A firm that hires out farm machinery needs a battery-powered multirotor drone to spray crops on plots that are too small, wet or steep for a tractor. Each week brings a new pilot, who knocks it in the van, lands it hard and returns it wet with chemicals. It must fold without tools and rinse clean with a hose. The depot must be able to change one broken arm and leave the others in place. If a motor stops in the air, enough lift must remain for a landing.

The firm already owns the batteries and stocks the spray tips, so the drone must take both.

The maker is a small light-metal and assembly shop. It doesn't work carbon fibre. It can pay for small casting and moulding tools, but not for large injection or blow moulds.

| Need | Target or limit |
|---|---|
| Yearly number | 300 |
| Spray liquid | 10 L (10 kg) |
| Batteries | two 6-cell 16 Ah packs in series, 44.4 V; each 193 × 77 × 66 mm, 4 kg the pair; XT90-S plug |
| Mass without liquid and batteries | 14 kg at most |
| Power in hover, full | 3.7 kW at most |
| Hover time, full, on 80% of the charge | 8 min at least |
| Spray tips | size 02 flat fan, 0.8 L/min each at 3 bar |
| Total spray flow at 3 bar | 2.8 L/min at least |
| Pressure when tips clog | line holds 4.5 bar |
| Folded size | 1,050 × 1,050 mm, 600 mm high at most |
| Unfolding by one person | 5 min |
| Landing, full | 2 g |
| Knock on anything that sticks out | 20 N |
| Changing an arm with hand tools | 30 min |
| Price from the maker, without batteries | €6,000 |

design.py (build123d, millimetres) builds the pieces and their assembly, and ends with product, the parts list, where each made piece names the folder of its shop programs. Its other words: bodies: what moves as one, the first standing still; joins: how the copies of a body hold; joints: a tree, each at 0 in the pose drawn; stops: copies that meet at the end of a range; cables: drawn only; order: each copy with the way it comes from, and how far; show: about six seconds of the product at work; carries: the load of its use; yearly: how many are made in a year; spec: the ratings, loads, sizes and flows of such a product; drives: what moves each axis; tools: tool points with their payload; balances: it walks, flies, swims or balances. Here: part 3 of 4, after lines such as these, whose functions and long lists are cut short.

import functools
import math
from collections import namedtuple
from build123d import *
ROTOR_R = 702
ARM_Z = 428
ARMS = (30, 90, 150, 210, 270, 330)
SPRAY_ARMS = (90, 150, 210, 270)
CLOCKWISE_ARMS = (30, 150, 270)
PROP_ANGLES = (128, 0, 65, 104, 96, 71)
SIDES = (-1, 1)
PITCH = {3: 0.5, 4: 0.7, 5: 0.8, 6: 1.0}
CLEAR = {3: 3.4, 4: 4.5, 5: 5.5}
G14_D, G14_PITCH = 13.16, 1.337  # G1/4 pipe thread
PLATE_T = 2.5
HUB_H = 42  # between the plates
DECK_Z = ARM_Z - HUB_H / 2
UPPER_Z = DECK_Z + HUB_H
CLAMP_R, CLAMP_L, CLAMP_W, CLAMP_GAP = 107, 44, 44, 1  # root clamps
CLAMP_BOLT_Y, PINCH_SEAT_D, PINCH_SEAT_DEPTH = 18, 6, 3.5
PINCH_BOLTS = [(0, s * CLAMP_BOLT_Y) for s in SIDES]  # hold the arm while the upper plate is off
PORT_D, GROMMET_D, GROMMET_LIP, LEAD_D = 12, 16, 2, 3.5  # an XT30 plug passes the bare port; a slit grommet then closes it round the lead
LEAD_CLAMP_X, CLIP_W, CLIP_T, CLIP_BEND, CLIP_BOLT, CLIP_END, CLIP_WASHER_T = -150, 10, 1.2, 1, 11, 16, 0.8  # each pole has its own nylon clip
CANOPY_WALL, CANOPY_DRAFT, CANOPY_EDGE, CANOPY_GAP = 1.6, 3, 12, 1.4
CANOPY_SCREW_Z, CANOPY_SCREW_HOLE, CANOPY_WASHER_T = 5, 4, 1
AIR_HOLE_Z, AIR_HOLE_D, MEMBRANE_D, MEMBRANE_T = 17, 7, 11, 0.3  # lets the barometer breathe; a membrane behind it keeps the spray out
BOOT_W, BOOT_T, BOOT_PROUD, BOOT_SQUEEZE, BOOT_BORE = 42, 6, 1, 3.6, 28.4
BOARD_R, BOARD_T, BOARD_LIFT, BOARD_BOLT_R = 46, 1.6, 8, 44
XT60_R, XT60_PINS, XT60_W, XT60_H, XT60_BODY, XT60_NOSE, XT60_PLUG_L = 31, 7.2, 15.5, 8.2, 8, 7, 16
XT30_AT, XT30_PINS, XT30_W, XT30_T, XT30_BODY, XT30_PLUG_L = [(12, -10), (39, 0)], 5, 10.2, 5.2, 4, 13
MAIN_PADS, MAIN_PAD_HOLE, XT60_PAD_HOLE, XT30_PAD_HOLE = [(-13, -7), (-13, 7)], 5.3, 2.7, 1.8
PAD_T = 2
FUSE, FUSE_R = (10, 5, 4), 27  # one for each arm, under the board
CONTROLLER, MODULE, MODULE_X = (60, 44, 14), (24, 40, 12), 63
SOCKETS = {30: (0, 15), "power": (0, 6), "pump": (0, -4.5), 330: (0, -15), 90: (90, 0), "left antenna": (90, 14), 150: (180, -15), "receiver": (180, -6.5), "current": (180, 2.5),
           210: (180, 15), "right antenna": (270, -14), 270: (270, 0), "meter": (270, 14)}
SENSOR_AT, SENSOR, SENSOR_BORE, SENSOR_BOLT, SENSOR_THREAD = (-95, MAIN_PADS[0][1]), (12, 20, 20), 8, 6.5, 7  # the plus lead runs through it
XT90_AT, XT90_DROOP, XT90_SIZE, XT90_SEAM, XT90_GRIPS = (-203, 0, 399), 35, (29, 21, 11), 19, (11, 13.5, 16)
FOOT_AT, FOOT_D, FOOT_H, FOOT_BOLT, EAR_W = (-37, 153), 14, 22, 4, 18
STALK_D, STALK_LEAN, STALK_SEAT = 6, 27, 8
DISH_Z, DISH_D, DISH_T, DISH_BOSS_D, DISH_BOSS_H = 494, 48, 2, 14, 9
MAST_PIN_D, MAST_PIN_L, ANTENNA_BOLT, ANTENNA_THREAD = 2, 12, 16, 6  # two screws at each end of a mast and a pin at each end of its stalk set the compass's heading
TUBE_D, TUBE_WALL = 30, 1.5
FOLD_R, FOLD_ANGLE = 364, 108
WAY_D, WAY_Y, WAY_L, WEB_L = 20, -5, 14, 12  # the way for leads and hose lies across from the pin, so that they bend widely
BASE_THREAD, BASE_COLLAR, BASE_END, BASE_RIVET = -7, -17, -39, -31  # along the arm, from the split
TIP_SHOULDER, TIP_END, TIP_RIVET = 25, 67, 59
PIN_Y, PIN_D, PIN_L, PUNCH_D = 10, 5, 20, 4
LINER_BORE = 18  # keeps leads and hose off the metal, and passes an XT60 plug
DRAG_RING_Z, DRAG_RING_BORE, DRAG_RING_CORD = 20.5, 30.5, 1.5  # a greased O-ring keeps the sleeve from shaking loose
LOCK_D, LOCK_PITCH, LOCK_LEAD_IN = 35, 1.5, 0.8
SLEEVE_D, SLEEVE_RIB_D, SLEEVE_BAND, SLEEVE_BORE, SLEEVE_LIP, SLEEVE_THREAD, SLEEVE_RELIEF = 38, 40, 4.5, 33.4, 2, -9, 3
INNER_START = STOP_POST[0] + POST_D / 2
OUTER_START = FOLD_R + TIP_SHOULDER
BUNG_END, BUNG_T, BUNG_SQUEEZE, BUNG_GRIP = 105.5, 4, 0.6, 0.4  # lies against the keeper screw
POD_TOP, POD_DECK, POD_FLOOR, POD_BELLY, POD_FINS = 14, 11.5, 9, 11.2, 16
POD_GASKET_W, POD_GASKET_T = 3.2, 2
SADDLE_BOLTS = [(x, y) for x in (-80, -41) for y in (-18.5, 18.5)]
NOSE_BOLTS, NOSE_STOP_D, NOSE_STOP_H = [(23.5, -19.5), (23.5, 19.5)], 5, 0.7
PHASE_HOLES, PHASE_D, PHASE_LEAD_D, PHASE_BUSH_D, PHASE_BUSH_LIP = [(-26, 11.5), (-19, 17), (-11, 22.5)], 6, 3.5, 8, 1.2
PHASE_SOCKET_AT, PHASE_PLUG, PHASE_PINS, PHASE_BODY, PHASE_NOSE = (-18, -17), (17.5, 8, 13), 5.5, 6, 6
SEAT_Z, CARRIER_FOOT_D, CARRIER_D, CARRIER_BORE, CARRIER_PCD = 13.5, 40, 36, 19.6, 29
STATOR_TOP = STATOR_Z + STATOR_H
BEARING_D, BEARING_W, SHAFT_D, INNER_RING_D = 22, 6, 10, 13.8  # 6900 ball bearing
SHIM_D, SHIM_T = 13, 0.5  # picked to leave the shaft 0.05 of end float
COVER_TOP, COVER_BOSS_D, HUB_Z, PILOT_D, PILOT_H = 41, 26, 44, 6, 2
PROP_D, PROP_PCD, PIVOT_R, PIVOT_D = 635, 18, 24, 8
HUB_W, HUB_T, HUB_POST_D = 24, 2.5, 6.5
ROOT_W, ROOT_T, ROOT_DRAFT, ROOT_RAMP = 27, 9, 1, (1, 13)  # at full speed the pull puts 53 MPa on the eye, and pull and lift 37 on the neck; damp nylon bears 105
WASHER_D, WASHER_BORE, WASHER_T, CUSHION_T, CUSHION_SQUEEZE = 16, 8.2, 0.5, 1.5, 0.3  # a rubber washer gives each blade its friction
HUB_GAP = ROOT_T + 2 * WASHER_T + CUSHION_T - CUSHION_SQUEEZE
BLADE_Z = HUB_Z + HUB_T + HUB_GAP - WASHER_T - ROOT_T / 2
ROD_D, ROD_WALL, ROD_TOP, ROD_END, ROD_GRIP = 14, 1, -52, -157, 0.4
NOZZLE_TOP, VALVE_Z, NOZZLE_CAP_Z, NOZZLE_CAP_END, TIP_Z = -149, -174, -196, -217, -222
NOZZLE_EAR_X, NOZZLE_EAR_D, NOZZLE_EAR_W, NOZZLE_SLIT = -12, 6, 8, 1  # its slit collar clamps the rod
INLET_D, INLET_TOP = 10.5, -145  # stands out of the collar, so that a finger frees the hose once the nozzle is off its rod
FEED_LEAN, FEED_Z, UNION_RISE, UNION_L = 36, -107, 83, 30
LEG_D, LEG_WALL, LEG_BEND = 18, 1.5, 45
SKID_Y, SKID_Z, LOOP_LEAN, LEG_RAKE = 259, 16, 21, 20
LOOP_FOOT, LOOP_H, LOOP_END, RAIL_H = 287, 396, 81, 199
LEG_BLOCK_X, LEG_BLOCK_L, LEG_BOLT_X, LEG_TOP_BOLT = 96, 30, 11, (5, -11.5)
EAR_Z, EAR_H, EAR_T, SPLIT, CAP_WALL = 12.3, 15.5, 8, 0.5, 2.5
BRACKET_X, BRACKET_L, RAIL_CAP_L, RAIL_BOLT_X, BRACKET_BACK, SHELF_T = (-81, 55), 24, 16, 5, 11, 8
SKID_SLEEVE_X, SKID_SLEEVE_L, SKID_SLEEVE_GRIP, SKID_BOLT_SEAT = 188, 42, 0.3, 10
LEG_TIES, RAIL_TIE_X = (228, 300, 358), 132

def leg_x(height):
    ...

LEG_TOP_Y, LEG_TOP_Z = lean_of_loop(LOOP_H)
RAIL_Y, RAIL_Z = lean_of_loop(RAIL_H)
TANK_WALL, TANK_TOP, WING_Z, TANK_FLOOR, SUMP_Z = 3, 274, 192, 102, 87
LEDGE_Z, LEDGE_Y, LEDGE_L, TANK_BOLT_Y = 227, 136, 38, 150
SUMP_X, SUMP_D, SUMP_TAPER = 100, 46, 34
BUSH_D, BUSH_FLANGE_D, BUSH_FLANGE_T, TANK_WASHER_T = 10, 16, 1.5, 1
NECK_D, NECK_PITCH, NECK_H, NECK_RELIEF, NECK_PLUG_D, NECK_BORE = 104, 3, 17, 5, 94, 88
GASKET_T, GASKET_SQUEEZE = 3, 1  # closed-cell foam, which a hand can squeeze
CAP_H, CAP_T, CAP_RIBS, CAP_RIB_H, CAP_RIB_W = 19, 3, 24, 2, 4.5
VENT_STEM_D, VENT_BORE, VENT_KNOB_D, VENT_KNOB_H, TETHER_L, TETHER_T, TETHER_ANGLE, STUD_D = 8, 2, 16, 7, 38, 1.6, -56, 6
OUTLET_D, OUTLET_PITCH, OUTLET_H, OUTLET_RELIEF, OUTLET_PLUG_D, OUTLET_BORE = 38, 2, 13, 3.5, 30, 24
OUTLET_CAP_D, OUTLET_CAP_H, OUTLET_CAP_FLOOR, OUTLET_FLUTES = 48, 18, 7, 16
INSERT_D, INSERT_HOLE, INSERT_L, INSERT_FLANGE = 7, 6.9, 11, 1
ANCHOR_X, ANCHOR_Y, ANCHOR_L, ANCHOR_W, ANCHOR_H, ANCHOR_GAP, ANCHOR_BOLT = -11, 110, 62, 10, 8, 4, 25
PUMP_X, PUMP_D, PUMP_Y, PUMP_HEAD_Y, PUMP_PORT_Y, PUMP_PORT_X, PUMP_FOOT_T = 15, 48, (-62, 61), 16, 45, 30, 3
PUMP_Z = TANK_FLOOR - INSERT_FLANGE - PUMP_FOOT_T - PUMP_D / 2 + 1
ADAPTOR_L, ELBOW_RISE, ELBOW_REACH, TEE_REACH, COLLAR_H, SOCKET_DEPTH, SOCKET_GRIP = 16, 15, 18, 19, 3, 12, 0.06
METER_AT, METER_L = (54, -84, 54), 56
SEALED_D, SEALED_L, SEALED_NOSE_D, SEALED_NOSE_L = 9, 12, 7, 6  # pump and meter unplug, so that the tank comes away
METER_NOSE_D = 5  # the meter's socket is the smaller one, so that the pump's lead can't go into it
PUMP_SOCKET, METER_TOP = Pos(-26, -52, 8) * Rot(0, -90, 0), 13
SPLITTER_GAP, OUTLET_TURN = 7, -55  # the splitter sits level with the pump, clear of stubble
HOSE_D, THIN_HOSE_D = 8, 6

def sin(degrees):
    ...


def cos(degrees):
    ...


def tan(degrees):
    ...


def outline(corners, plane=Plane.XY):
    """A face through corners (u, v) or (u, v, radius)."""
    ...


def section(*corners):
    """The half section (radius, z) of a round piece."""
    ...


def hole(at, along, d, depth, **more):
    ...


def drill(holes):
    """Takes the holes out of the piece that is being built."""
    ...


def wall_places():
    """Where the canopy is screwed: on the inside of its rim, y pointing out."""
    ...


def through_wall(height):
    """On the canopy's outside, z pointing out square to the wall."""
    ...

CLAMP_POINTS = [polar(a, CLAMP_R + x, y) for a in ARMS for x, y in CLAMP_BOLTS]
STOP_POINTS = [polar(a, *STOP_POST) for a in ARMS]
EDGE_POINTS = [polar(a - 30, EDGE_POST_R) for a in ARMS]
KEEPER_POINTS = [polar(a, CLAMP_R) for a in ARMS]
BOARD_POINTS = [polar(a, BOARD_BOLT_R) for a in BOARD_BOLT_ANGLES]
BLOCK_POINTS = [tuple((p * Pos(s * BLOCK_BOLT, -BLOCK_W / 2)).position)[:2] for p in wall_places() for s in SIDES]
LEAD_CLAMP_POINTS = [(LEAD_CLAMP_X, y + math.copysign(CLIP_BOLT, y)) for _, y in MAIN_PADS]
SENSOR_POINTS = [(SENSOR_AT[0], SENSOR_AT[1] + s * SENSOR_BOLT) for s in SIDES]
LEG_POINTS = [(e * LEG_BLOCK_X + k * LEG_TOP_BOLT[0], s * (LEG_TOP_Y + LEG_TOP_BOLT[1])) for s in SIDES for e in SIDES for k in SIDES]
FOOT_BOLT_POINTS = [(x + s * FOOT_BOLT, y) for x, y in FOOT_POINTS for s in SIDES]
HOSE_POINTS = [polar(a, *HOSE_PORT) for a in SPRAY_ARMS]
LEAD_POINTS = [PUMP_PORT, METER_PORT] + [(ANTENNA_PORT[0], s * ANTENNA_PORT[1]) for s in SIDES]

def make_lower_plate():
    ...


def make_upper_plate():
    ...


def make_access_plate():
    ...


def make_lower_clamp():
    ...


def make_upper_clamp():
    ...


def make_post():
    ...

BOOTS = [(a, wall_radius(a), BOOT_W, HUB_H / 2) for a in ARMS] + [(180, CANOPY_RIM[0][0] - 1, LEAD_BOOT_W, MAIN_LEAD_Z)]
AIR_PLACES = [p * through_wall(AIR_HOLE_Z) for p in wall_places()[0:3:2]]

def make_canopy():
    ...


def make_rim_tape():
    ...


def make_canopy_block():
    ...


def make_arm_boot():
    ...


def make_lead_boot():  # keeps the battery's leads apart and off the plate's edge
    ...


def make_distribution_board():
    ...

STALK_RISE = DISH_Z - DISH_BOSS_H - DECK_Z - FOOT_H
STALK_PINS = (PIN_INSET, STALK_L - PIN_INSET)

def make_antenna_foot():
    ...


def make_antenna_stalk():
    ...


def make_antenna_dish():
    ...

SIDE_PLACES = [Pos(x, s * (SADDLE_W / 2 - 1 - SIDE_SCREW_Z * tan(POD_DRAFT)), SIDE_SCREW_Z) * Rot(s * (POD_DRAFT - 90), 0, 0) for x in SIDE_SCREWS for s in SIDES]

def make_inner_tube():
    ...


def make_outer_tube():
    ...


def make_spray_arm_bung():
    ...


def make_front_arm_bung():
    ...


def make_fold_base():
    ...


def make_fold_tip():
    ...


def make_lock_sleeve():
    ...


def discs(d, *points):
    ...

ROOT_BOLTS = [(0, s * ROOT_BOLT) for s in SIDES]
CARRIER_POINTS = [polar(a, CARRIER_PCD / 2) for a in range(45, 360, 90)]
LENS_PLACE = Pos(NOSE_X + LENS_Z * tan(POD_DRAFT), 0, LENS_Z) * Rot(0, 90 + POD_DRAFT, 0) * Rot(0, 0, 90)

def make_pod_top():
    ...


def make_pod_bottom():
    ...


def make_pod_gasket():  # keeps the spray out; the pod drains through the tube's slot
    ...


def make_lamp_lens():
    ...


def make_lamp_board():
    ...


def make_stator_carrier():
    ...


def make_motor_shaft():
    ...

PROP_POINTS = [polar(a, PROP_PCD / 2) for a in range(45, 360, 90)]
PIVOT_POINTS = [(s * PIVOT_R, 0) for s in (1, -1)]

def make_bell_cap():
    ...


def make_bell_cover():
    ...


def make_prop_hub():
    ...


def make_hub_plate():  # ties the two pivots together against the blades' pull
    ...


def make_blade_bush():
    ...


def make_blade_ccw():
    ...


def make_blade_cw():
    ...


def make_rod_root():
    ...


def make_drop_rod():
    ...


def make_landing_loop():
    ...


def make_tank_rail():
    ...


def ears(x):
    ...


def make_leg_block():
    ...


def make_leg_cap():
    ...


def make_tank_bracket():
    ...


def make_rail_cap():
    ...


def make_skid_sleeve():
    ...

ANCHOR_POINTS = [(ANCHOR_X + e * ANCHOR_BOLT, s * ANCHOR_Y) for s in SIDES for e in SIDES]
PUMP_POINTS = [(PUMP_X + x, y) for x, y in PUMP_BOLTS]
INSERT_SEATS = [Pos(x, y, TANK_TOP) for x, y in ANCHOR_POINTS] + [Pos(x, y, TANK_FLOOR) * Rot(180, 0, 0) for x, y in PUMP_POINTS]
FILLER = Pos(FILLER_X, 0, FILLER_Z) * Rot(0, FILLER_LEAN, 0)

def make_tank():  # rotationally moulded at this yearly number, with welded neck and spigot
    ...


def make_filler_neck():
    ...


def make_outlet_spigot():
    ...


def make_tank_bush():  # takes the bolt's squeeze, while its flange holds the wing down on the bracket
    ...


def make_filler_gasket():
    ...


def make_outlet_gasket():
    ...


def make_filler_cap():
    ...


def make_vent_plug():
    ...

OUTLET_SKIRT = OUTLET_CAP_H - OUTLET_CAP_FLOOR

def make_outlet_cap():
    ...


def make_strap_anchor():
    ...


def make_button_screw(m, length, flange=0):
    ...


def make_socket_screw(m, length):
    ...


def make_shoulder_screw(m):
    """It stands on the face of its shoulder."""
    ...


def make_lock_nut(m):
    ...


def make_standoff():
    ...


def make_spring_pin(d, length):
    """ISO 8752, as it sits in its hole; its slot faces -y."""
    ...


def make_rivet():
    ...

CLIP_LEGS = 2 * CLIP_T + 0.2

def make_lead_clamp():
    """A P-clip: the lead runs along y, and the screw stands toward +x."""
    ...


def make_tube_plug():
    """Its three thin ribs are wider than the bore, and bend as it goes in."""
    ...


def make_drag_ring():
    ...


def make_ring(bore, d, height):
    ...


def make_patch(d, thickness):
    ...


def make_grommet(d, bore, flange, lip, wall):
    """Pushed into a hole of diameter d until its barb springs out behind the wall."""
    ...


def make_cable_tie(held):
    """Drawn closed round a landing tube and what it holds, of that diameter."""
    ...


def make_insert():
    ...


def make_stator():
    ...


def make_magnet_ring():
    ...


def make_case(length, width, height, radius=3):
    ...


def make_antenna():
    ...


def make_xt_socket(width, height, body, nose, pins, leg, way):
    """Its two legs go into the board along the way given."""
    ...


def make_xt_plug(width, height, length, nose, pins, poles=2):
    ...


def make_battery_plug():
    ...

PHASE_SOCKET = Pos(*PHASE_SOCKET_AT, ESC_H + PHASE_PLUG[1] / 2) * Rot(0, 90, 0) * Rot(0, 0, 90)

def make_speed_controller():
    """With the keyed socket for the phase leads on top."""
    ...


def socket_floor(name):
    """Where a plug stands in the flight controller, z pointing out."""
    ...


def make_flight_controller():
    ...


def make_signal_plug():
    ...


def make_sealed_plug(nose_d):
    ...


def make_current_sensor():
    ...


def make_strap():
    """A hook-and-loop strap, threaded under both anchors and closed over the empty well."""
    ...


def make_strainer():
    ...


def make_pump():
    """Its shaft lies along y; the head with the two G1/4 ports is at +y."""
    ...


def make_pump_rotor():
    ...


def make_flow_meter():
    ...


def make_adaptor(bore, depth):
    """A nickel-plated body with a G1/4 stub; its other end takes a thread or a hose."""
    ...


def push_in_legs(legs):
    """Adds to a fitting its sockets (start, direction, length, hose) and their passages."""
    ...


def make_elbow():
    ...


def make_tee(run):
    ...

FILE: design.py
def make_union():
    with BuildPart() as union:
        push_in_legs([((0, 0, 0), (0, 0, s), UNION_L / 2, THIN_HOSE_D) for s in SIDES])
    return union.part


def make_collar(hose):
    r = hose / 2
    with BuildPart() as collar:
        revolve(section((r, -COLLAR_H), (r + 1.2, -COLLAR_H), (r + 1.2, 1), (r + 2.5, 1), (r + 2.5, COLLAR_H, 0.5), (r, COLLAR_H)), Axis.Z)
    return collar.part


def make_hose(d, path):
    with BuildPart() as hose:
        for size, mode in ((d, Mode.ADD), (0.66 * d, Mode.SUBTRACT)):
            with BuildSketch(Plane(path @ 0, z_dir=path % 0)):
                Circle(size / 2)
            sweep(path=path, mode=mode)
    return hose.part


NOZZLE_SEAT, NOZZLE_HOSE_Z, NOZZLE_EAR_Z = NOZZLE_CAP_Z - 13, INLET_TOP - SOCKET_DEPTH, NOZZLE_TOP - NOZZLE_EAR_D / 2


def make_nozzle_body():
    """With its anti-drip diaphragm valve toward +y."""
    valve = Plane((0, 0, VALVE_Z), z_dir=(0, 1, 0))
    with BuildPart() as body:
        revolve(section((0, NOZZLE_TOP), (9, NOZZLE_TOP), (9, ROD_END + 2), (10, ROD_END + 2), (10, ROD_END), (8, ROD_END), (8, NOZZLE_CAP_Z + 6), (9.5, NOZZLE_CAP_Z + 5),
                        (9.5, NOZZLE_CAP_Z), (8, NOZZLE_CAP_Z), (8, NOZZLE_SEAT), (0, NOZZLE_SEAT)), Axis.Z)
        revolve(valve * section((0, -10), (9.5, -10, 3), (9.5, 13), (15.5, 14), (15.5, 28, 3), (8, 29), (7, 40, 1.5), (0, 40)), Axis(valve.origin, valve.z_dir))
        with BuildSketch(valve.offset(15)):  # grips of the valve's nut
            with PolarLocations(15.3, 6):
                Circle(1.7)
        extrude(amount=10)
        with BuildSketch(Plane.XZ):
            SlotCenterPoint((NOZZLE_EAR_X / 2 - 3, NOZZLE_EAR_Z), (NOZZLE_EAR_X, NOZZLE_EAR_Z), NOZZLE_EAR_D)
        extrude(amount=NOZZLE_EAR_W / 2, both=True)
        with BuildSketch(Plane.XY.offset(ROD_END)):  # the rod's seat and the slit
            Circle(ROD_D / 2)
            Rectangle(2 * ROD_D, NOZZLE_SLIT, align=(Align.MAX, Align.CENTER))
        extrude(amount=NOZZLE_TOP - ROD_END, mode=Mode.SUBTRACT)
        extrude(Pos(0, 0, ROD_END) * discs(INLET_D, (0, 0)), INLET_TOP - ROD_END)
        drill([hole((NOZZLE_EAR_X, 0, NOZZLE_EAR_Z), (0, s, 0), d, NOZZLE_EAR_W) for s, d in zip(SIDES, (3, CLEAR[3]))])
        drill([hole((0, 0, INLET_TOP), (0, 0, -1), d, INLET_TOP - z) for d, z in ((THIN_HOSE_D, NOZZLE_HOSE_Z), (4, NOZZLE_SEAT))])
    return body.part


def make_nozzle_cap():
    wing = [(12, NOZZLE_CAP_Z - 1), (19, NOZZLE_CAP_Z - 7, 2), (19, NOZZLE_CAP_END + 1, 1), (8, NOZZLE_CAP_END + 1)]
    with BuildPart() as cap:
        revolve(section((0, NOZZLE_CAP_Z), (14, NOZZLE_CAP_Z, 1.5), (14, NOZZLE_CAP_Z - 12, 1.5), (10, NOZZLE_CAP_Z - 14), (9.5, NOZZLE_CAP_END), (0, NOZZLE_CAP_END)), Axis.Z)
        extrude(outline(wing + [(-c[0], *c[1:]) for c in wing[::-1]], Plane.XZ), 2, both=True)
        drill([hole((0, 0, NOZZLE_CAP_Z), (0, 0, -1), d, NOZZLE_CAP_Z - z) for d, z in ((16, NOZZLE_SEAT - 2), (9, NOZZLE_CAP_END))])
    return cap.part


def make_nozzle_tip():
    with BuildPart() as tip:
        revolve(section((0.6, TIP_Z), (4.5, TIP_Z, 1), (4.5, NOZZLE_SEAT - 2), (7.5, NOZZLE_SEAT - 2), (7.5, NOZZLE_SEAT), (2, NOZZLE_SEAT), (2, TIP_Z + 4), (0.6, TIP_Z + 2)), Axis.Z)
        extrude(outline([(-1, TIP_Z), (1, TIP_Z), (0, TIP_Z + 2)], Plane.XZ), 5, both=True, mode=Mode.SUBTRACT)  # spreads the fan across the track
    return tip.part


# ---------------------------------------------------------------- Where each copy stands

FLIP, ALONG_X = Rot(180, 0, 0), Rot(0, 90, 0)
COPIES = []


def fit(piece, places, body="frame", tag=None):
    """Adds copies of a piece to a body; the tag says to which arm or side they belong."""
    for place in places if isinstance(places, list) else [places]:
        COPIES.append({"piece": piece, "name": f"{piece}-{len(copies(piece)) + 1}", "place": place, "body": body, "tag": tag})


def copies(piece, tag=None):
    return [c["name"] for c in COPIES if c["piece"] == piece and tag in (None, c["tag"])]


def one(piece, tag=None):
    return copies(piece, tag)[0]


def place_of(name):
    return next(c["place"] for c in COPIES if c["name"] == name)


def spot(place, *point):
    return (place * Pos(*point)).position


def heading(place, *way):
    return spot(place, *way) - place.position


def over(points, z, turn=Location()):
    return [Pos(x, y, z) * turn for x, y in points]


def arm_place(angle):
    return Rot(0, 0, angle) * Pos(0, 0, ARM_Z)


def fold_place(angle):
    return arm_place(angle) * Pos(FOLD_R, 0) * ALONG_X


def pod_place(angle):
    return arm_place(angle) * Pos(ROTOR_R, 0)


def rotor_place(angle):
    return pod_place(angle) * Rot(0, 0, PROP_ANGLES[ARMS.index(angle)] - angle)


def loop_place(side):
    """The loop's own z points away from the craft."""
    return Rot(0, 0, 90 + 90 * side) * Pos(0, -SKID_Y, SKID_Z) * Rot(90 - LOOP_LEAN, 0, 0)


def facing(side, x, y, z):
    return Pos(x, side * y, z) * Rot(0, 0, 90 - 90 * side)


# Hub
UNDERSIDE, UPPER_TOP, BOARD_TOP = DECK_Z - PLATE_T, UPPER_Z + PLATE_T, DECK_Z + BOARD_LIFT + BOARD_T
fit("Lower plate", Pos(0, 0, UNDERSIDE))
fit("Upper plate", Pos(0, 0, UPPER_Z))
fit("Access plate", Pos(0, 0, UPPER_Z))
fit("Canopy", Pos(0, 0, DECK_Z))
fit("Post", over(STOP_POINTS + EDGE_POINTS, DECK_Z))
fit("Hub screw", over(CLAMP_POINTS + STOP_POINTS + EDGE_POINTS + BLOCK_POINTS, UNDERSIDE, FLIP), tag="below")
fit("Hub screw", over(SENSOR_POINTS, UNDERSIDE, FLIP), tag="sensor")
fit("Hub screw", over(EDGE_POINTS, UPPER_TOP), tag="upper")
fit("Hub screw", over(STOP_POINTS, UPPER_TOP), tag="access")
CANOPY_SEATS = [Pos(0, 0, DECK_Z) * p * through_wall(CANOPY_SCREW_Z) for p in wall_places()]
fit("Canopy washer", CANOPY_SEATS)
fit("Hub screw", [p * Pos(0, 0, 0.85 * CANOPY_WASHER_T) for p in CANOPY_SEATS], tag="canopy")
fit("Root screw", over(CLAMP_POINTS, UPPER_TOP))
fit("Keeper screw", over(KEEPER_POINTS, UPPER_TOP))
fit("Canopy block", [Pos(0, 0, DECK_Z) * p for p in wall_places()])
fit("Rim tape", Pos(0, 0, DECK_Z))
fit("Vent membrane", [Pos(0, 0, DECK_Z) * p * Pos(0, 0, -CANOPY_WALL * cos(CANOPY_DRAFT)) * FLIP for p in AIR_PLACES])
BOOT_PLACES = {a: Rot(0, 0, a) * Pos(reach + BOOT_PROUD - BOOT_T, 0, DECK_Z + centre) * ALONG_X * Rot(0, 0, 90) for a, reach, _, centre in BOOTS}
fit("Lead boot", BOOT_PLACES[180])
fit("Lead clamp", [Pos(LEAD_CLAMP_X, y, DECK_Z) * Rot(0, 0, math.copysign(90, y)) for _, y in MAIN_PADS])
fit("Clip washer", over(LEAD_CLAMP_POINTS, DECK_Z + CLIP_LEGS))
fit("Clip screw", over(LEAD_CLAMP_POINTS, DECK_Z + CLIP_LEGS + CLIP_WASHER_T))
fit("Clip nut", over(LEAD_CLAMP_POINTS, UNDERSIDE, FLIP))
fit("Current sensor", Pos(*SENSOR_AT, DECK_Z))
fit("Grommet", over(HOSE_POINTS, DECK_Z))
fit("Lead grommet", over(LEAD_POINTS, DECK_Z))
fit("Standoff", over(BOARD_POINTS, DECK_Z))
fit("Standoff screw", over(BOARD_POINTS, UNDERSIDE, FLIP))
fit("Board screw", over(BOARD_POINTS, BOARD_TOP))
fit("Distribution board", Pos(0, 0, BOARD_TOP - BOARD_T))
fit("Arm fuse", [Rot(0, 0, a - 30) * Pos(FUSE_R, 0, BOARD_TOP - BOARD_T) * FLIP for a in ARMS])
XT30_PLACES = over(XT30_AT, BOARD_TOP, Rot(0, 0, -90))
fit("XT30 socket", XT30_PLACES)
fit("XT30 plug", [p * Pos(0, 0, XT30_BODY) for p in XT30_PLACES])
XT90_PLACE = Pos(*XT90_AT) * Rot(0, -90 - XT90_DROOP, 0) * Rot(0, 0, 90)
fit("Battery plug", XT90_PLACE * Pos(0, 0, XT90_SIZE[0]) * FLIP)
fit("Controller pad", Pos(0, 0, UPPER_TOP))
fit("Flight controller", Pos(0, 0, UPPER_TOP + PAD_T))
for name in SOCKETS:
    fit("Signal plug", Pos(0, 0, UPPER_TOP + PAD_T) * socket_floor(name), tag=name)
fit("Module pad", [Pos(s * MODULE_X, 0, UPPER_TOP) for s in (1, -1)])
fit("Power module", Pos(MODULE_X, 0, UPPER_TOP + PAD_T))
fit("Receiver", Pos(-MODULE_X, 0, UPPER_TOP + PAD_T))
fit("Foot screw", over(FOOT_BOLT_POINTS, UNDERSIDE, FLIP))

DISH_Y = FOOT_AT[1] + STALK_RISE * tan(STALK_LEAN)
for side in SIDES:
    foot, dish = facing(side, *FOOT_AT, DECK_Z), facing(side, FOOT_AT[0], DISH_Y, DISH_Z)
    fit("Antenna foot", foot, tag=side)
    stalk = foot * Pos(0, 0, FOOT_H) * Rot(-STALK_LEAN, 0, 0) * Pos(0, 0, -STALK_SEAT)
    fit("Antenna stalk", stalk, tag=side)
    fit("Mast pin", [stalk * Pos(-MAST_PIN_L / 2, 0, z) * ALONG_X for z in STALK_PINS], tag=side)
    fit("Antenna screw", [dish * Pos(s * ANTENNA_BOLT, 0) * FLIP for s in SIDES], tag=side)
    fit("Antenna dish", dish, tag=side)
    fit("Antenna", dish * Pos(0, 0, DISH_T), tag=side)

# Arms
UNION = Pos(0, 0, FEED_Z) * Rot(0, -FEED_LEAN, 0) * Pos(0, 0, UNION_RISE)
for a in ARMS:
    root, fold, pod, rotor, arm = arm_place(a), fold_place(a), pod_place(a), rotor_place(a), f"arm {a}"
    socket = Rot(0, 0, a) * Pos(XT60_R - 2, 0, BOARD_TOP + XT60_H / 2) * ALONG_X * Rot(0, 0, -90)
    fit("XT60 socket", socket, tag=a)
    fit("XT60 plug", socket * Pos(0, 0, XT60_BODY + 2), tag=a)
    fit("Lower clamp", root * Pos(CLAMP_R, 0) * FLIP, tag=a)
    fit("Upper clamp", root * Pos(CLAMP_R, 0), tag=a)
    fit("Pinch screw", [root * Pos(CLAMP_R, 0) * p for p in over(PINCH_BOLTS, HUB_H / 2 - PINCH_SEAT_DEPTH)], tag=a)
    fit("Arm boot", BOOT_PLACES[a], tag=a)
    fit("Inner tube", root * Pos(INNER_START, 0), tag=a)
    fit("Spray arm bung" if a in SPRAY_ARMS else "Front arm bung", root * Pos(BUNG_END - BUNG_T, 0) * ALONG_X * Rot(0, 0, 90), tag=a)
    fit("Fold base", fold, tag=a)
    fit("Fold liner", fold * Pos(0, WAY_Y, -WAY_L), tag=a)
    fit("Fold pin", fold * Pos(-PIN_L / 2, PIN_Y) * ALONG_X, tag=a)
    for body, z in (("frame", BASE_RIVET), (arm, TIP_RIVET)):
        fit("Rivet", [fold * Rot(0, 0, turn) * Pos(TUBE_D / 2, 0, z) * ALONG_X for turn in (0, 180)], body, a)
    fit("Fold tip", fold, arm, a)
    fit("Fold liner", fold * Pos(0, WAY_Y), arm, a)
    fit("Drag ring", fold * Pos(0, 0, DRAG_RING_Z), arm, a)
    fit("Lock sleeve", fold, f"sleeve {a}", a)
    fit("Outer tube", root * Pos(OUTER_START, 0), arm, a)
    fit("Pod top", pod, arm, a)
    fit("Pod bottom", pod * FLIP, arm, a)
    fit("Pod gasket", pod * Pos(0, 0, -POD_GASKET_T / 2), arm, a)
    fit("Phase bush", [pod * p for p in over(PHASE_HOLES, POD_TOP)], arm, a)
    fit("Saddle screw", [pod * p for p in over(SADDLE_BOLTS, -POD_BELLY, FLIP)], arm, a)
    fit("Nose screw", [pod * p for p in over(NOSE_BOLTS, -POD_FINS, FLIP)], arm, a)
    fit("Side screw", [pod * Rot(flip, 0, 0) * p for flip in (0, 180) for p in SIDE_PLACES], arm, a)
    fit("Speed controller", pod * Pos(0, 0, -POD_FLOOR), arm, a)
    fit("Phase plug", pod * Pos(0, 0, -POD_FLOOR) * PHASE_SOCKET * Pos(0, 0, PHASE_BODY), arm, a)
    fit("Lamp board", pod * LENS_PLACE, arm, a)
    fit("Lamp lens", pod * LENS_PLACE, arm, a)
    fit("Stator carrier", pod, arm, a)
    fit("Carrier screw", [pod * p for p in over(CARRIER_POINTS, POD_DECK, FLIP)], arm, a)
    fit("Stator", pod, arm, a)
    bearings = [pod * Pos(0, 0, z) for z in (SEAT_Z, STATOR_TOP - BEARING_W)]
    fit("Bearing outer ring", bearings, arm, a)
    fit("Bearing inner ring", bearings, f"rotor {a}", a)
    for piece in ("Magnet ring", "Bell cap", "Motor shaft", "Bell cover"):
        fit(piece, rotor, f"rotor {a}", a)
    hub_top = HUB_Z + 2 * HUB_T + HUB_GAP
    fit("Shaft shim", rotor * Pos(0, 0, STATOR_TOP), f"rotor {a}", a)
    fit("Shaft screw", rotor * Pos(0, 0, SEAT_Z) * FLIP, f"rotor {a}", a)
    fit("Prop hub", rotor * Pos(0, 0, HUB_Z), f"rotor {a}", a)
    fit("Hub plate", rotor * Pos(0, 0, hub_top - HUB_T), f"rotor {a}", a)
    fit("Prop screw", [rotor * p for p in over(PROP_POINTS, hub_top)], f"rotor {a}", a)
    fit("Pivot screw", [rotor * p for p in over(PIVOT_POINTS, hub_top)], f"rotor {a}", a)
    fit("Blade cushion", [rotor * p for p in over(PIVOT_POINTS, HUB_Z + HUB_T - CUSHION_SQUEEZE / 2)], f"rotor {a}", a)
    fit("Blade washer", [rotor * p for z in (BLADE_Z - ROOT_T / 2 - WASHER_T, BLADE_Z + ROOT_T / 2) for p in over(PIVOT_POINTS, z)], f"rotor {a}", a)
    for k in (1, 2):
        for piece in ("Blade CW" if a in CLOCKWISE_ARMS else "Blade CCW", "Blade bush"):
            fit(piece, rotor * Rot(0, 0, 180 * (k - 1)) * Pos(PIVOT_R, 0, BLADE_Z), f"blade {a}/{k}", a)
    if a in SPRAY_ARMS:
        fit("Rod root", pod, arm, a)
        fit("Rod screw", [pod * p for p in over(ROOT_BOLTS, -POD_FINS, FLIP)], arm, a)
        fit("Drop rod", pod * Pos(0, 0, ROD_TOP) * ALONG_X, arm, a)
        nozzle = pod * Rot(0, 0, -a + 180 * (a < 180))
        for piece in ("Nozzle body", "Nozzle cap", "Nozzle tip"):
            fit(piece, nozzle, arm, a)
        fit("Nozzle screw", nozzle * Pos(NOZZLE_EAR_X, NOZZLE_EAR_W / 2, NOZZLE_EAR_Z) * Rot(-90, 0, 0), arm, a)
        fit("Rod hose", pod, arm, a)
        fit("Union", pod * UNION, arm, a)
        fit("Union collar", [pod * UNION * Rot(flip, 0, 0) * Pos(0, 0, UNION_L / 2) for flip in (0, 180)], arm, a)

# Landing gear
TEE_D = THIN_HOSE_D + 6
TEE_Z = RAIL_Z - (LEG_D + TEE_D) / 2
for side in SIDES:
    loop = loop_place(side)
    fit("Landing loop", loop, tag=side)
    fit("Tank rail", loop * Pos(0, RAIL_H), tag=side)
    for end in SIDES:
        block, sleeve = facing(side, end * LEG_BLOCK_X, LEG_TOP_Y, LEG_TOP_Z), loop * Pos(end * SKID_SLEEVE_X, 0)
        fit("Leg block", block, tag=side)
        fit("Leg cap", block, tag=side)
        fit("Tube plug", loop * Pos(end * LOOP_END, LOOP_H) * Rot(0, -90 * end, 0), tag=side)
        fit("Cap screw", [block * Pos(x, EAR_T, z) * Rot(-90, 0, 0) for x, z in ears(LEG_BOLT_X)], tag=(side, "leg"))
        fit("Skid sleeve", [sleeve, sleeve * FLIP], tag=side)
        fit("Skid bolt", sleeve * Pos(0, 0, SKID_BOLT_SEAT), tag=side)
        fit("Skid nut", sleeve * FLIP * Pos(0, 0, SKID_BOLT_SEAT), tag=side)
        ties = [Plane((end * leg_x(h), h, 0), (0, 0, -1), (end * sin(LEG_RAKE), -cos(LEG_RAKE), 0)) for h in LEG_TIES] + [Plane((end * RAIL_TIE_X, RAIL_H, 0), (0, 0, -1), (1, 0, 0))]
        fit("Cable tie", [loop * Location(p) for p in ties], tag=side)
    for x in BRACKET_X:
        bracket = facing(side, x, RAIL_Y, RAIL_Z)
        fit("Tank bracket", bracket, tag=side)
        fit("Rail cap", bracket, tag=side)
        fit("Cap screw", [bracket * Pos(u, EAR_T, z) * Rot(-90, 0, 0) for u, z in ears(RAIL_BOLT_X)], tag=(side, "rail"))
        fit("Tank bush", Pos(x, side * TANK_BOLT_Y, LEDGE_Z), tag=side)
        fit("Tank washer", Pos(x, side * TANK_BOLT_Y, LEDGE_Z + BUSH_FLANGE_T), tag=side)
        fit("Tank bolt", Pos(x, side * TANK_BOLT_Y, LEDGE_Z + BUSH_FLANGE_T + TANK_WASHER_T), tag=side)
    tee = Pos(0, side * RAIL_Y, TEE_Z) * FLIP
    fit("Rail tee", tee, tag=side)
    fit("Tee tie", [Location(Plane((s * (TEE_REACH - 4), side * RAIL_Y, RAIL_Z), (0, 0, -1), (side, 0, 0))) for s in SIDES], tag=side)
    fit("Tee collar", [tee * Rot(0, 90 * s, 0) * Pos(0, 0, TEE_REACH) for s in SIDES], tag=side)
    fit("Tee inlet collar", tee * Pos(0, 0, TEE_REACH + 1), tag=side)
fit("Leg screw", over(LEG_POINTS, DECK_Z))

# Tank, pump and plumbing
OUTLET, PUMP = Pos(SUMP_X, 0, SUMP_Z) * FLIP, Pos(PUMP_X, 0, PUMP_Z)
CAP = FILLER * Pos(0, 0, NECK_H + GASKET_T - GASKET_SQUEEZE) * Rot(0, 0, TETHER_ANGLE)
OUTLET_CAP = OUTLET * Pos(0, 0, OUTLET_H + GASKET_T - GASKET_SQUEEZE)
PUMP_PORTS = [PUMP * Pos(s * PUMP_PORT_X, PUMP_PORT_Y) * Rot(0, 90 * s, 0) for s in SIDES]
METER_PORTS = [Pos(*METER_AT) * Rot(0, 90 * s, 0) * Pos(0, 0, METER_L / 2) for s in SIDES]
ELBOWS = [OUTLET_CAP * Pos(0, 0, OUTLET_CAP_FLOOR) * Rot(0, 0, -OUTLET_TURN), PUMP_PORTS[0] * Pos(0, 0, ADAPTOR_L) * Rot(0, 0, -90), PUMP_PORTS[1] * Pos(0, 0, ADAPTOR_L) * Rot(0, 0, 90)]
ELBOW_MOUTHS = [p * Pos(ELBOW_REACH, 0, ELBOW_RISE) * ALONG_X for p in ELBOWS]
SPLITTER = ELBOW_MOUTHS[2] * Pos(0, 0, SPLITTER_GAP + TEE_REACH + 1) * Rot(0, 180, 0)
SPLITTER_MOUTHS = [SPLITTER * Rot(0, -90 * s, 0) * Pos(0, 0, TEE_REACH) for s in SIDES] + [SPLITTER * Pos(0, 0, TEE_REACH + 1)]
fit("Tank", Location())
fit("Filler neck", FILLER)
fit("Filler gasket", FILLER * Pos(0, 0, NECK_H))
fit("Filler cap", CAP, "filler cap")
fit("Vent plug", CAP * Pos(0, 0, CAP_T), "filler cap")
fit("Outlet spigot", OUTLET)
fit("Strainer", OUTLET * Pos(0, 0, OUTLET_H - 8))
fit("Outlet gasket", OUTLET * Pos(0, 0, OUTLET_H))
fit("Outlet cap", OUTLET_CAP)
fit("Tank insert", INSERT_SEATS)
fit("Strap anchor", [Pos(ANCHOR_X, s * ANCHOR_Y, TANK_TOP + INSERT_FLANGE) for s in SIDES])
fit("Strap", Pos(ANCHOR_X, 0, TANK_TOP + INSERT_FLANGE))
fit("Insert screw", over(ANCHOR_POINTS, TANK_TOP + INSERT_FLANGE + ANCHOR_GAP) + over(PUMP_POINTS, TANK_FLOOR - INSERT_FLANGE - PUMP_FOOT_T, FLIP))
fit("Pump", PUMP)
fit("Pump rotor", PUMP, "pump rotor")
fit("Pump adaptor", PUMP_PORTS)
fit("Elbow", ELBOWS)
fit("Elbow collar", ELBOW_MOUTHS)
fit("Flow meter", Pos(*METER_AT))
fit("Meter fitting", METER_PORTS)
fit("Sealed plug", PUMP * PUMP_SOCKET)
fit("Meter plug", Pos(*METER_AT) * Pos(0, 0, METER_TOP))
fit("Splitter", SPLITTER)
fit("Splitter collar", SPLITTER_MOUTHS)
for piece in ("Suction hose", "Pump hose", "Splitter hose", "Right feed hose", "Left feed hose"):
    fit(piece, Location())


def hose_between(start, end, out, back, *toward):
    """An 8 mm hose from the floor of one socket to the floor of another; each place is a socket's mouth, z pointing out."""
    lead = COLLAR_H + 2
    with BuildLine() as path:
        Line(spot(start, 0, 0, -SOCKET_DEPTH), spot(start, 0, 0, lead))
        Bezier(spot(start, 0, 0, lead), spot(start, 0, 0, out), *toward, spot(end, 0, 0, back), spot(end, 0, 0, lead))
        Line(spot(end, 0, 0, lead), spot(end, 0, 0, -SOCKET_DEPTH))
    return make_hose(HOSE_D, path.wire())


def make_suction_hose():
    return hose_between(ELBOW_MOUTHS[0], METER_PORTS[1] * Pos(0, 0, ADAPTOR_L), 36, 40)


def make_pump_hose():
    return hose_between(METER_PORTS[0] * Pos(0, 0, ADAPTOR_L), ELBOW_MOUTHS[1], 45, 70)


def make_splitter_hose():
    return make_hose(HOSE_D, Edge.make_line(spot(ELBOW_MOUTHS[2], 0, 0, -SOCKET_DEPTH), spot(SPLITTER_MOUTHS[2], 0, 0, -SOCKET_DEPTH)))


def make_right_feed_hose():
    return hose_between(SPLITTER_MOUTHS[0], place_of("Tee inlet collar-1"), 110, 100, (190, -60, 75), (70, -190, 70))  # round the front of the outlet


def make_left_feed_hose():
    return hose_between(SPLITTER_MOUTHS[1], place_of("Tee inlet collar-2"), 70, 80)


def make_rod_hose():
    with BuildLine() as path:
        FilletPolyline(spot(UNION, 0, 0, SOCKET_DEPTH - UNION_L / 2), (0, 0, FEED_Z), (0, 0, NOZZLE_HOSE_Z), radius=5 * THIN_HOSE_D)
    return make_hose(THIN_HOSE_D, path.wire())


def placed(piece, shape):
    return [c["place"] * shape for c in COPIES if c["piece"] == piece]


# Every screw that goes into metal is set with medium thread locker
SCREWS = {
    "Hub screw": ("ISO7380", 3, 8),
    "Root screw": ("ISO7380", 3, 30),
    "Pinch screw": ("ISO4762", 3, 25),
    "Keeper screw": ("ISO7380", 3, 12),
    "Standoff screw": ("ISO7380", 3, 6),
    "Board screw": ("ISO7380", 3, 5),
    "Foot screw": ("ISO7380", 3, 8),
    "Antenna screw": ("ISO7380", 3, 6),
    "Clip screw": ("ISO7380", 4, 12),
    "Nozzle screw": ("ISO4762", 3, 8),
    "Leg screw": ("ISO7380", 4, 10),
    "Saddle screw": ("ISO4762", 3, 20),
    "Nose screw": ("ISO4762", 3, 25),
    "Side screw": ("ISO7380", 3, 8),
    "Carrier screw": ("ISO7380", 3, 8),
    "Prop screw": ("ISO7380", 3, 25),
    "Cap screw": ("ISO4762", 3, 16),
    "Skid bolt": ("ISO4762", 3, 25),
    "Tank bolt": ("ISO4762", 5, 45),
    "Insert screw": ("ISO7380", 4, 10),
}


def screws(piece):
    kind, m, length = SCREWS[piece]
    return placed(piece, (make_button_screw if kind == "ISO7380" else make_socket_screw)(m, length))


if __name__ == "__main__":
    assembly = Compound(children=[
        *placed("Lower plate", make_lower_plate()),  # Lower plate
        *placed("Upper plate", make_upper_plate()),  # Upper plate
        *placed("Access plate", make_access_plate()),  # Access plate
        *placed("Lower clamp", make_lower_clamp()),  # Lower clamp
        *placed("Upper clamp", make_upper_clamp()),  # Upper clamp
        *placed("Post", make_post()),  # Post
        *placed("Canopy", make_canopy()),  # Canopy
        *placed("Canopy block", make_canopy_block()),  # Canopy block
        *placed("Arm boot", make_arm_boot()),  # Arm boot
        *placed("Lead boot", make_lead_boot()),  # Lead boot
        *placed("Distribution board", make_distribution_board()),  # Distribution board
        *placed("Antenna foot", make_antenna_foot()),  # Antenna foot
        *placed("Antenna stalk", make_antenna_stalk()),  # Antenna stalk
        *placed("Antenna dish", make_antenna_dish()),  # Antenna dish
        *placed("Inner tube", make_inner_tube()),  # Inner tube
        *placed("Outer tube", make_outer_tube()),  # Outer tube
        *placed("Spray arm bung", make_spray_arm_bung()),  # Spray arm bung
        *placed("Front arm bung", make_front_arm_bung()),  # Front arm bung
        *placed("Fold base", make_fold_base()),  # Fold base
        *placed("Fold tip", make_fold_tip()),  # Fold tip
        *placed("Lock sleeve", make_lock_sleeve()),  # Lock sleeve
        *placed("Pod top", make_pod_top()),  # Pod top
        *placed("Pod bottom", make_pod_bottom()),  # Pod bottom
        *placed("Pod gasket", make_pod_gasket()),  # Pod gasket
        *placed("Lamp lens", make_lamp_lens()),  # Lamp lens
        *placed("Lamp board", make_lamp_board()),  # Lamp board
        *placed("Stator carrier", make_stator_carrier()),  # Stator carrier
        *placed("Motor shaft", make_motor_shaft()),  # Motor shaft
        *placed("Bell cap", make_bell_cap()),  # Bell cap
        *placed("Bell cover", make_bell_cover()),  # Bell cover
        *placed("Prop hub", make_prop_hub()),  # Prop hub
        *placed("Hub plate", make_hub_plate()),  # Hub plate
        *placed("Blade CW", make_blade_cw()),  # Blade CW
        *placed("Blade CCW", make_blade_ccw()),  # Blade CCW
        *placed("Blade bush", make_blade_bush()),  # Blade bush
        *placed("Rod root", make_rod_root()),  # Rod root
        *placed("Drop rod", make_drop_rod()),  # Drop rod
        *placed("Landing loop", make_landing_loop()),  # Landing loop
        *placed("Tank rail", make_tank_rail()),  # Tank rail
        *placed("Leg block", make_leg_block()),  # Leg block
        *placed("Leg cap", make_leg_cap()),  # Leg cap
        *placed("Tank bracket", make_tank_bracket()),  # Tank bracket
        *placed("Rail cap", make_rail_cap()),  # Rail cap
        *placed("Skid sleeve", make_skid_sleeve()),  # Skid sleeve
        *placed("Tank", make_tank()),  # Tank
        *placed("Filler neck", make_filler_neck()),  # Filler neck
        *placed("Filler gasket", make_filler_gasket()),  # Filler gasket
        *placed("Filler cap", make_filler_cap()),  # Filler cap
        *placed("Vent plug", make_vent_plug()),  # Vent plug
        *placed("Outlet spigot", make_outlet_spigot()),  # Outlet spigot
        *placed("Outlet gasket", make_outlet_gasket()),  # Outlet gasket
        *placed("Outlet cap", make_outlet_cap()),  # Outlet cap
        *placed("Tank bush", make_tank_bush()),  # Tank bush
        *placed("Strap anchor", make_strap_anchor()),  # Strap anchor
        *placed("Stator", make_stator()),  # Stator
        *placed("Magnet ring", make_magnet_ring()),  # Magnet ring
        *placed("Bearing outer ring", make_ring(INNER_RING_D + 0.6, BEARING_D, BEARING_W)),  # Bearing outer ring
        *placed("Bearing inner ring", make_ring(SHAFT_D, INNER_RING_D, BEARING_W)),  # Bearing inner ring
        *placed("Speed controller", make_speed_controller()),  # Speed controller
        *placed("Shaft shim", make_ring(SHAFT_D, SHIM_D, SHIM_T)),  # Shaft shim
        *placed("Blade washer", make_ring(WASHER_BORE, WASHER_D, WASHER_T)),  # Blade washer
        *placed("Blade cushion", make_ring(WASHER_BORE, WASHER_D, CUSHION_T)),  # Blade cushion
        *placed("Fold pin", make_spring_pin(PIN_D, PIN_L)),  # Fold pin
        *placed("Fold liner", make_ring(LINER_BORE, WAY_D - 0.1, WAY_L)),  # Fold liner
        *placed("Drag ring", make_drag_ring()),  # Drag ring
        *placed("Rivet", make_rivet()),  # Rivet
        *placed("Flight controller", make_flight_controller()),  # Flight controller
        *placed("Power module", make_case(*MODULE)),  # Power module
        *placed("Receiver", make_case(*MODULE)),  # Receiver
        *placed("Controller pad", make_case(*CONTROLLER[:2], PAD_T)),  # Controller pad
        *placed("Module pad", make_case(*MODULE[:2], PAD_T)),  # Module pad
        *placed("Antenna", make_antenna()),  # Antenna
        *placed("XT60 socket", make_xt_socket(XT60_W, XT60_H, XT60_BODY + 2, XT60_NOSE, XT60_PINS, XT60_PAD_HOLE - 0.3, (0, 1, 0))),  # XT60 socket
        *placed("XT60 plug", make_xt_plug(XT60_W, XT60_H, XT60_PLUG_L, XT60_NOSE, XT60_PINS)),  # XT60 plug
        *placed("XT30 socket", make_xt_socket(XT30_W, XT30_T, XT30_BODY, XT30_PINS, XT30_PINS, XT30_PAD_HOLE - 0.3, (0, 0, -1))),  # XT30 socket
        *placed("XT30 plug", make_xt_plug(XT30_W, XT30_T, XT30_PLUG_L, XT30_PINS, XT30_PINS)),  # XT30 plug
        *placed("Arm fuse", make_case(*FUSE, 0.5)),  # Arm fuse
        *placed("Battery plug", make_battery_plug()),  # Battery plug
        *placed("Phase plug", make_xt_plug(*PHASE_PLUG, PHASE_NOSE, PHASE_PINS, len(PHASE_HOLES))),  # Phase plug
        *placed("Signal plug", make_signal_plug()),  # Signal plug
        *placed("Sealed plug", make_sealed_plug(SEALED_NOSE_D)),  # Sealed plug
        *placed("Meter plug", make_sealed_plug(METER_NOSE_D)),  # Meter plug
        *placed("Current sensor", make_current_sensor()),  # Current sensor
        *placed("Lead clamp", make_lead_clamp()),  # Lead clamp
        *placed("Rim tape", make_rim_tape()),  # Rim tape
        *placed("Vent membrane", make_patch(MEMBRANE_D, MEMBRANE_T)),  # Vent membrane
        *placed("Phase bush", make_grommet(PHASE_D, PHASE_LEAD_D, PHASE_BUSH_D, PHASE_BUSH_LIP, POD_TOP - POD_DECK)),  # Phase bush
        *placed("Grommet", make_grommet(PORT_D, THIN_HOSE_D, GROMMET_D, GROMMET_LIP, PLATE_T)),  # Grommet
        *placed("Lead grommet", make_grommet(PORT_D, LEAD_D, GROMMET_D, GROMMET_LIP, PLATE_T)),  # Lead grommet
        *placed("Canopy washer", make_ring(3, 6, CANOPY_WASHER_T)),  # Canopy washer
        *placed("Standoff", make_standoff()),  # Standoff
        *placed("Pump", make_pump()),  # Pump
        *placed("Pump rotor", make_pump_rotor()),  # Pump rotor
        *placed("Flow meter", make_flow_meter()),  # Flow meter
        *placed("Pump adaptor", make_adaptor(G14_D, 8)),  # Pump adaptor
        *placed("Meter fitting", make_adaptor(HOSE_D - SOCKET_GRIP, SOCKET_DEPTH)),  # Meter fitting
        *placed("Elbow", make_elbow()),  # Elbow
        *placed("Elbow collar", make_collar(HOSE_D)),  # Elbow collar
        *placed("Splitter", make_tee(HOSE_D)),  # Splitter
        *placed("Splitter collar", make_collar(HOSE_D)),  # Splitter collar
        *placed("Rail tee", make_tee(THIN_HOSE_D)),  # Rail tee
        *placed("Tee collar", make_collar(THIN_HOSE_D)),  # Tee collar
        *placed("Tee inlet collar", make_collar(HOSE_D)),  # Tee inlet collar
        *placed("Union", make_union()),  # Union
        *placed("Union collar", make_collar(THIN_HOSE_D)),  # Union collar
        *placed("Suction hose", make_suction_hose()),  # Suction hose
        *placed("Pump hose", make_pump_hose()),  # Pump hose
        *placed("Splitter hose", make_splitter_hose()),  # Splitter hose
        *placed("Right feed hose", make_right_feed_hose()),  # Right feed hose
        *placed("Left feed hose", make_left_feed_hose()),  # Left feed hose
        *placed("Rod hose", make_rod_hose()),  # Rod hose
        *placed("Nozzle body", make_nozzle_body()),  # Nozzle body
        *placed("Nozzle cap", make_nozzle_cap()),  # Nozzle cap
        *placed("Nozzle tip", make_nozzle_tip()),  # Nozzle tip
        *placed("Strainer", make_strainer()),  # Strainer
        *placed("Tank insert", make_insert()),  # Tank insert
        *placed("Strap", make_strap()),  # Strap
        *placed("Cable tie", make_cable_tie(THIN_HOSE_D)),  # Cable tie
        *placed("Tee tie", make_cable_tie(TEE_D)),  # Tee tie
        *placed("Shaft screw", make_button_screw(6, 10, 13.6)),  # Shaft screw
        *placed("Pivot screw", make_button_screw(4, 8, 9.4)),  # Pivot screw
        *placed("Tank washer", make_ring(5.3, 10, TANK_WASHER_T)),  # Tank washer
        *placed("Skid nut", make_lock_nut(3)),  # Skid nut
        *placed("Clip nut", make_lock_nut(4)),  # Clip nut
        *placed("Clip washer", make_ring(4.3, 9, CLIP_WASHER_T)),  # Clip washer
        *placed("Mast pin", make_spring_pin(MAST_PIN_D, MAST_PIN_L)),  # Mast pin
        *placed("Tube plug", make_tube_plug()),  # Tube plug
        *screws("Hub screw"),  # Hub screw
        *screws("Root screw"),  # Root screw
        *screws("Pinch screw"),  # Pinch screw
        *screws("Keeper screw"),  # Keeper screw
        *screws("Standoff screw"),  # Standoff screw
        *screws("Board screw"),  # Board screw
        *screws("Foot screw"),  # Foot screw
        *screws("Antenna screw"),  # Antenna screw
        *screws("Clip screw"),  # Clip screw
        *screws("Nozzle screw"),  # Nozzle screw
        *screws("Leg screw"),  # Leg screw
        *screws("Saddle screw"),  # Saddle screw
        *screws("Nose screw"),  # Nose screw
        *screws("Side screw"),  # Side screw
        *screws("Carrier screw"),  # Carrier screw
        *screws("Prop screw"),  # Prop screw
        *placed("Rod screw", make_shoulder_screw(3)),  # Rod screw
        *screws("Cap screw"),  # Cap screw
        *screws("Skid bolt"),  # Skid bolt
        *screws("Tank bolt"),  # Tank bolt
        *screws("Insert screw"),  # Insert screw
    ])


# ---------------------------------------------------------------- Pieces and joins

ALUMINIUM, EXTRUDED = "aluminium 6061-T6", "aluminium 6063-T6"
BLACK, PAINT, CARBON, NATURAL, YELLOW, BLUE = "black anodised", "#2b2c30 paint", "#26272a plastic", "#e9e8e2 plastic", "#f0ae38 plastic", "#3f5fc4 plastic"
MOTOR = "frameless outrunner motor 6215, 180 KV, 44.4 V 2700 W"
MOTOR_BEARING = {"bought": "BEARING 6900", "material": "stainless steel 440C", "finish": "stainless steel"}  # hardened, greased and sealed on both sides (2RS)
PUMP_UNIT = "brushless motor 48 V 150 W with its controller and diaphragm pump head, 5 L/min at 3.5 bar, with bypass valve set to 4.5 bar"
NOZZLE = "anti-drip nozzle with 14 mm slit socket, 6 mm push-in inlet, quarter-turn cap and 110-02 flat fan tip"  # 0.8 L/min at 3 bar
ELBOW, SPLITTER_TEE, RAIL_TEE, HOSE_UNION = (f"push-in {kind}, 10 bar" for kind in ("swivel elbow G1/4 for 8 mm hose, with seal", "tee 8-8-8", "reducing tee 6-8-6", "union 6-6"))


def made(material, finish, **more):
    return {"material": material, "finish": finish, **more}


def bought(name, material, finish, grams, **more):
    return {"bought": name, "material": material, "finish": finish, "grams": grams, **more}


def standard(name):
    return {"bought": name, "material": "stainless steel 304", "finish": "stainless steel"}


def spring_pin(d, length, grams):
    return bought(f"slotted spring pin ISO 8752 {d} x {length}, heavy duty, stainless", "stainless spring steel 301", "stainless steel", grams)


def hose(d, grams):
    return bought(f"polyurethane hose {d} mm, 10 bar", "TPU", "#e4e4dc plastic", grams, flexible=True)


def thread(male, d, pitch, start, end):
    return {"male": male, "d": d, "pitch": pitch, "from": [0, 0, start], "to": [0, 0, end]}

def port(mouth, inward):
    return {"male": False, "d": G14_D, "pitch": G14_PITCH, "from": mouth, "to": [mouth[0] + 9 * inward, *mouth[1:]]}


def tapped_base(at, depth):
    return {"male": False, "d": 3, "pitch": PITCH[3], "from": [*at, 0], "to": [*at, depth]}


NOZZLE_EAR_THREAD = {"male": False, "d": 3, "pitch": PITCH[3], "from": [NOZZLE_EAR_X, -NOZZLE_SLIT / 2, NOZZLE_EAR_Z], "to": [NOZZLE_EAR_X, -NOZZLE_EAR_W / 2, NOZZLE_EAR_Z]}
G14_STUB = thread(True, G14_D, G14_PITCH, 0, -7)
PIECES = {
    "Lower plate": made(ALUMINIUM, BLACK),
    "Upper plate": made(ALUMINIUM, BLACK),
    "Access plate": made("phenolic laminate", CARBON),
    "Lower clamp": made(EXTRUDED, BLACK),
    "Upper clamp": made(EXTRUDED, BLACK),
    "Post": made(ALUMINIUM, "red anodised"),
    "Canopy": made("ASA", "#e6e8ec plastic"),
    "Canopy block": made(EXTRUDED, BLACK),
    "Arm boot": made("foam", "black rubber"),
    "Lead boot": made("foam", "black rubber"),
    "Distribution board": made("FR4", "green plastic"),
    "Antenna foot": made(ALUMINIUM, BLACK),
    "Antenna stalk": made(ALUMINIUM, BLACK),
    "Antenna dish": made(ALUMINIUM, BLACK),
    "Inner tube": made(ALUMINIUM, BLACK),
    "Outer tube": made(ALUMINIUM, BLACK),
    "Fold base": made("aluminium 7075-T6", BLACK, threads=[thread(True, LOCK_D, LOCK_PITCH, BASE_COLLAR, BASE_THREAD)]),
    "Fold tip": made("aluminium 7075-T6", BLACK),
    "Lock sleeve": made(ALUMINIUM, BLACK, threads=[thread(False, LOCK_D, LOCK_PITCH, BASE_COLLAR, SLEEVE_THREAD)]),
    "Pod top": made("aluminium A380", PAINT),
    "Pod bottom": made("aluminium A380", PAINT),
    "Pod gasket": made("rubber EPDM", "black rubber"),
    "Lamp lens": made("PC", "clear"),
    "Lamp board": made("FR4", "white plastic"),
    "Stator carrier": made(ALUMINIUM, BLACK),
    "Motor shaft": made("stainless steel 420", "stainless steel"),
    "Bell cap": made(ALUMINIUM, BLACK),
    "Bell cover": made(ALUMINIUM, BLACK),
    "Prop hub": made(ALUMINIUM, BLACK),
    "Hub plate": made(ALUMINIUM, BLACK),
    "Blade CW": made("PA6-GF30", "#45464a plastic"),
    "Blade CCW": made("PA6-GF30", "#45464a plastic"),
    "Rod root": made("rubber EPDM", "black rubber"),
    "Drop rod": made(ALUMINIUM, BLACK),
    "Landing loop": made(ALUMINIUM, PAINT),
    "Tank rail": made(ALUMINIUM, PAINT),
    "Leg block": made(EXTRUDED, BLACK),
    "Leg cap": made(EXTRUDED, BLACK),
    "Tank bracket": made(EXTRUDED, BLACK),
    "Rail cap": made(EXTRUDED, BLACK),
    "Skid sleeve": made("rubber EPDM", "black rubber"),
    "Tank": made("HDPE", NATURAL),
    "Filler neck": made("HDPE", NATURAL, threads=[thread(True, NECK_D, NECK_PITCH, NECK_RELIEF, NECK_H)]),
    "Filler gasket": made("foam", "black rubber"),
    "Filler cap": made("PP", "#2a8be0 plastic", threads=[thread(False, NECK_D, NECK_PITCH, CAP_T - CAP_H, -NECK_RELIEF)]),
    "Vent plug": made("silicone", "white rubber"),
    "Outlet spigot": made("HDPE", NATURAL, threads=[thread(True, OUTLET_D, OUTLET_PITCH, OUTLET_RELIEF, OUTLET_H)]),
    "Outlet gasket": made("foam", "black rubber"),
    "Outlet cap": made("PP", NATURAL, threads=[thread(False, OUTLET_D, OUTLET_PITCH, -OUTLET_SKIRT, -OUTLET_RELIEF)]),
    "Tank bush": made(ALUMINIUM, BLACK),
    "Strap anchor": made(ALUMINIUM, BLACK),
    "Blade bush": made("brass C360", "brass"),
    "Spray arm bung": made("rubber EPDM", "black rubber"),
    "Front arm bung": made("rubber EPDM", "black rubber"),
    "Stator": bought(MOTOR, "copper on silicon steel", "copper", 175),
    "Magnet ring": bought(MOTOR, "steel and magnets", PAINT, 86),
    "Bearing outer ring": MOTOR_BEARING,
    "Bearing inner ring": MOTOR_BEARING,
    "Speed controller": bought("potted field-oriented speed controller 12S 80 A, with motor socket and 5 V lamp output", "potted board", "#202020 plastic", 55),
    "Shaft shim": bought("shim ring 10 x 13 x 0.5, stainless", "stainless steel 304", "stainless steel", 0.2),
    "Blade washer": bought("ptfe thrust washer 8.2 x 16 x 0.5", "ptfe", "black plastic", 0.2),
    "Blade cushion": bought("rubber washer 8.2 x 16 x 1.5, EPDM 60 Shore A", "rubber EPDM", "black rubber", 0.3),
    "Fold pin": spring_pin(PIN_D, PIN_L, 1.8),
    "Mast pin": spring_pin(MAST_PIN_D, MAST_PIN_L, 0.2),
    "Fold liner": bought(f"cable bush {LINER_BORE} x {WAY_D} x {WAY_L}, polyurethane", "TPU", "black plastic", 1),
    "Drag ring": {"bought": f"ORING {DRAG_RING_BORE}x{DRAG_RING_CORD}", "material": "rubber NBR"},
    "Rivet": bought("blind rivet 3.2 x 6, dome, aluminium, grip 1.5 to 3.5", "aluminium", BLACK, 0.3, set=True),
    "Flight controller": bought("agricultural flight controller 5 V 3 W, with gyroscopes, accelerometers and barometer", "aluminium and board", BLACK, 56),
    "Power module": bought("power module 12S to 5 V 3 A, with voltage sensing and fuse", "aluminium and board", BLACK, 30),
    "Receiver": bought("radio receiver 2.4 GHz 5 V 0.5 W", "ABS and board", "dark grey plastic", 15),
    "Controller pad": bought("adhesive damping pad 60 x 44 x 2", "foam", "grey plastic", 2),
    "Module pad": bought("adhesive damping pad 24 x 40 x 2", "foam", "grey plastic", 1),
    "Antenna": bought("satellite receiver with compass 5 V 0.5 W, 56 mm", "ASA and board", "white plastic", 36,
                      threads=[tapped_base((s * ANTENNA_BOLT, 0), ANTENNA_THREAD) for s in SIDES]),
    "XT60 socket": bought("XT60PW-F board socket 60 A", "PA6 and brass", YELLOW, 4),
    "XT60 plug": bought("XT60 plug 60 A", "PA6 and brass", YELLOW, 3.5),
    "XT30 socket": bought("XT30UPB-F board socket 15 A", "PA6 and brass", YELLOW, 1),
    "XT30 plug": bought("XT30 plug 15 A", "PA6 and brass", YELLOW, 1),
    "Arm fuse": bought("fast board fuse 60 A, 75 V DC", "ceramic and copper", "white plastic", 0.8),
    "Battery plug": bought("XT90-S anti-spark battery plug 90 A", "PA6 and brass", YELLOW, 9),
    "Phase plug": bought("keyed three-pole motor plug 60 A", "PA6 and brass", YELLOW, 5),
    "Signal plug": bought("keyed latching signal plug, 1.25 mm pitch, 1 A", "PA6 and brass", "white plastic", 0.2),
    "Sealed plug": bought("keyed three-pole cable plug 60 V 5 A, IP67", "TPU", "black plastic", 2),
    "Meter plug": bought("keyed three-pole sensor plug 30 V 1 A, IP67", "TPU", "black plastic", 2),
    "Current sensor": bought("ring Hall current sensor 300 A, 5 V, 8 mm bore", "PBT and ferrite", "#2a5fb0 plastic", 14, threads=[tapped_base((0, s * SENSOR_BOLT), SENSOR_THREAD) for s in SIDES]),
    "Lead clamp": bought("nylon P-clip 6 mm, 10 wide, M4, black", "pa6", "black plastic", 0.65, flexible=True),
    "Rim tape": bought("self-adhesive foam tape 4 x 2, closed-cell EPDM", "foam", "black rubber", 1.3),
    "Vent membrane": bought("self-adhesive vent membrane 11 mm on a polyester backing, IP67", "PET", "black plastic", 0.03),
    "Phase bush": bought("push-in cable bush, rubber, 6 x 3.5, for a 2.5 mm panel", "rubber", "black rubber", 0.1, flexible=True),
    "Grommet": bought("push-in cable bush, rubber, 12 x 6, for a 2.5 mm panel", "rubber", "black rubber", 0.7, flexible=True),
    "Lead grommet": bought("slit push-in cable bush, rubber, 12 x 3.5, for a 2.5 mm panel", "rubber", "black rubber", 0.9, flexible=True),
    "Canopy washer": bought("silicone washer M3, 3 x 6 x 1", "silicone", "white rubber", 0.03),
    "Standoff": bought("hexagon standoff M3 x 8, female-female, 5.5 across flats, brass", "brass", "brass", 1.4, threads=[thread(False, 3, PITCH[3], 0, BOARD_LIFT)]),
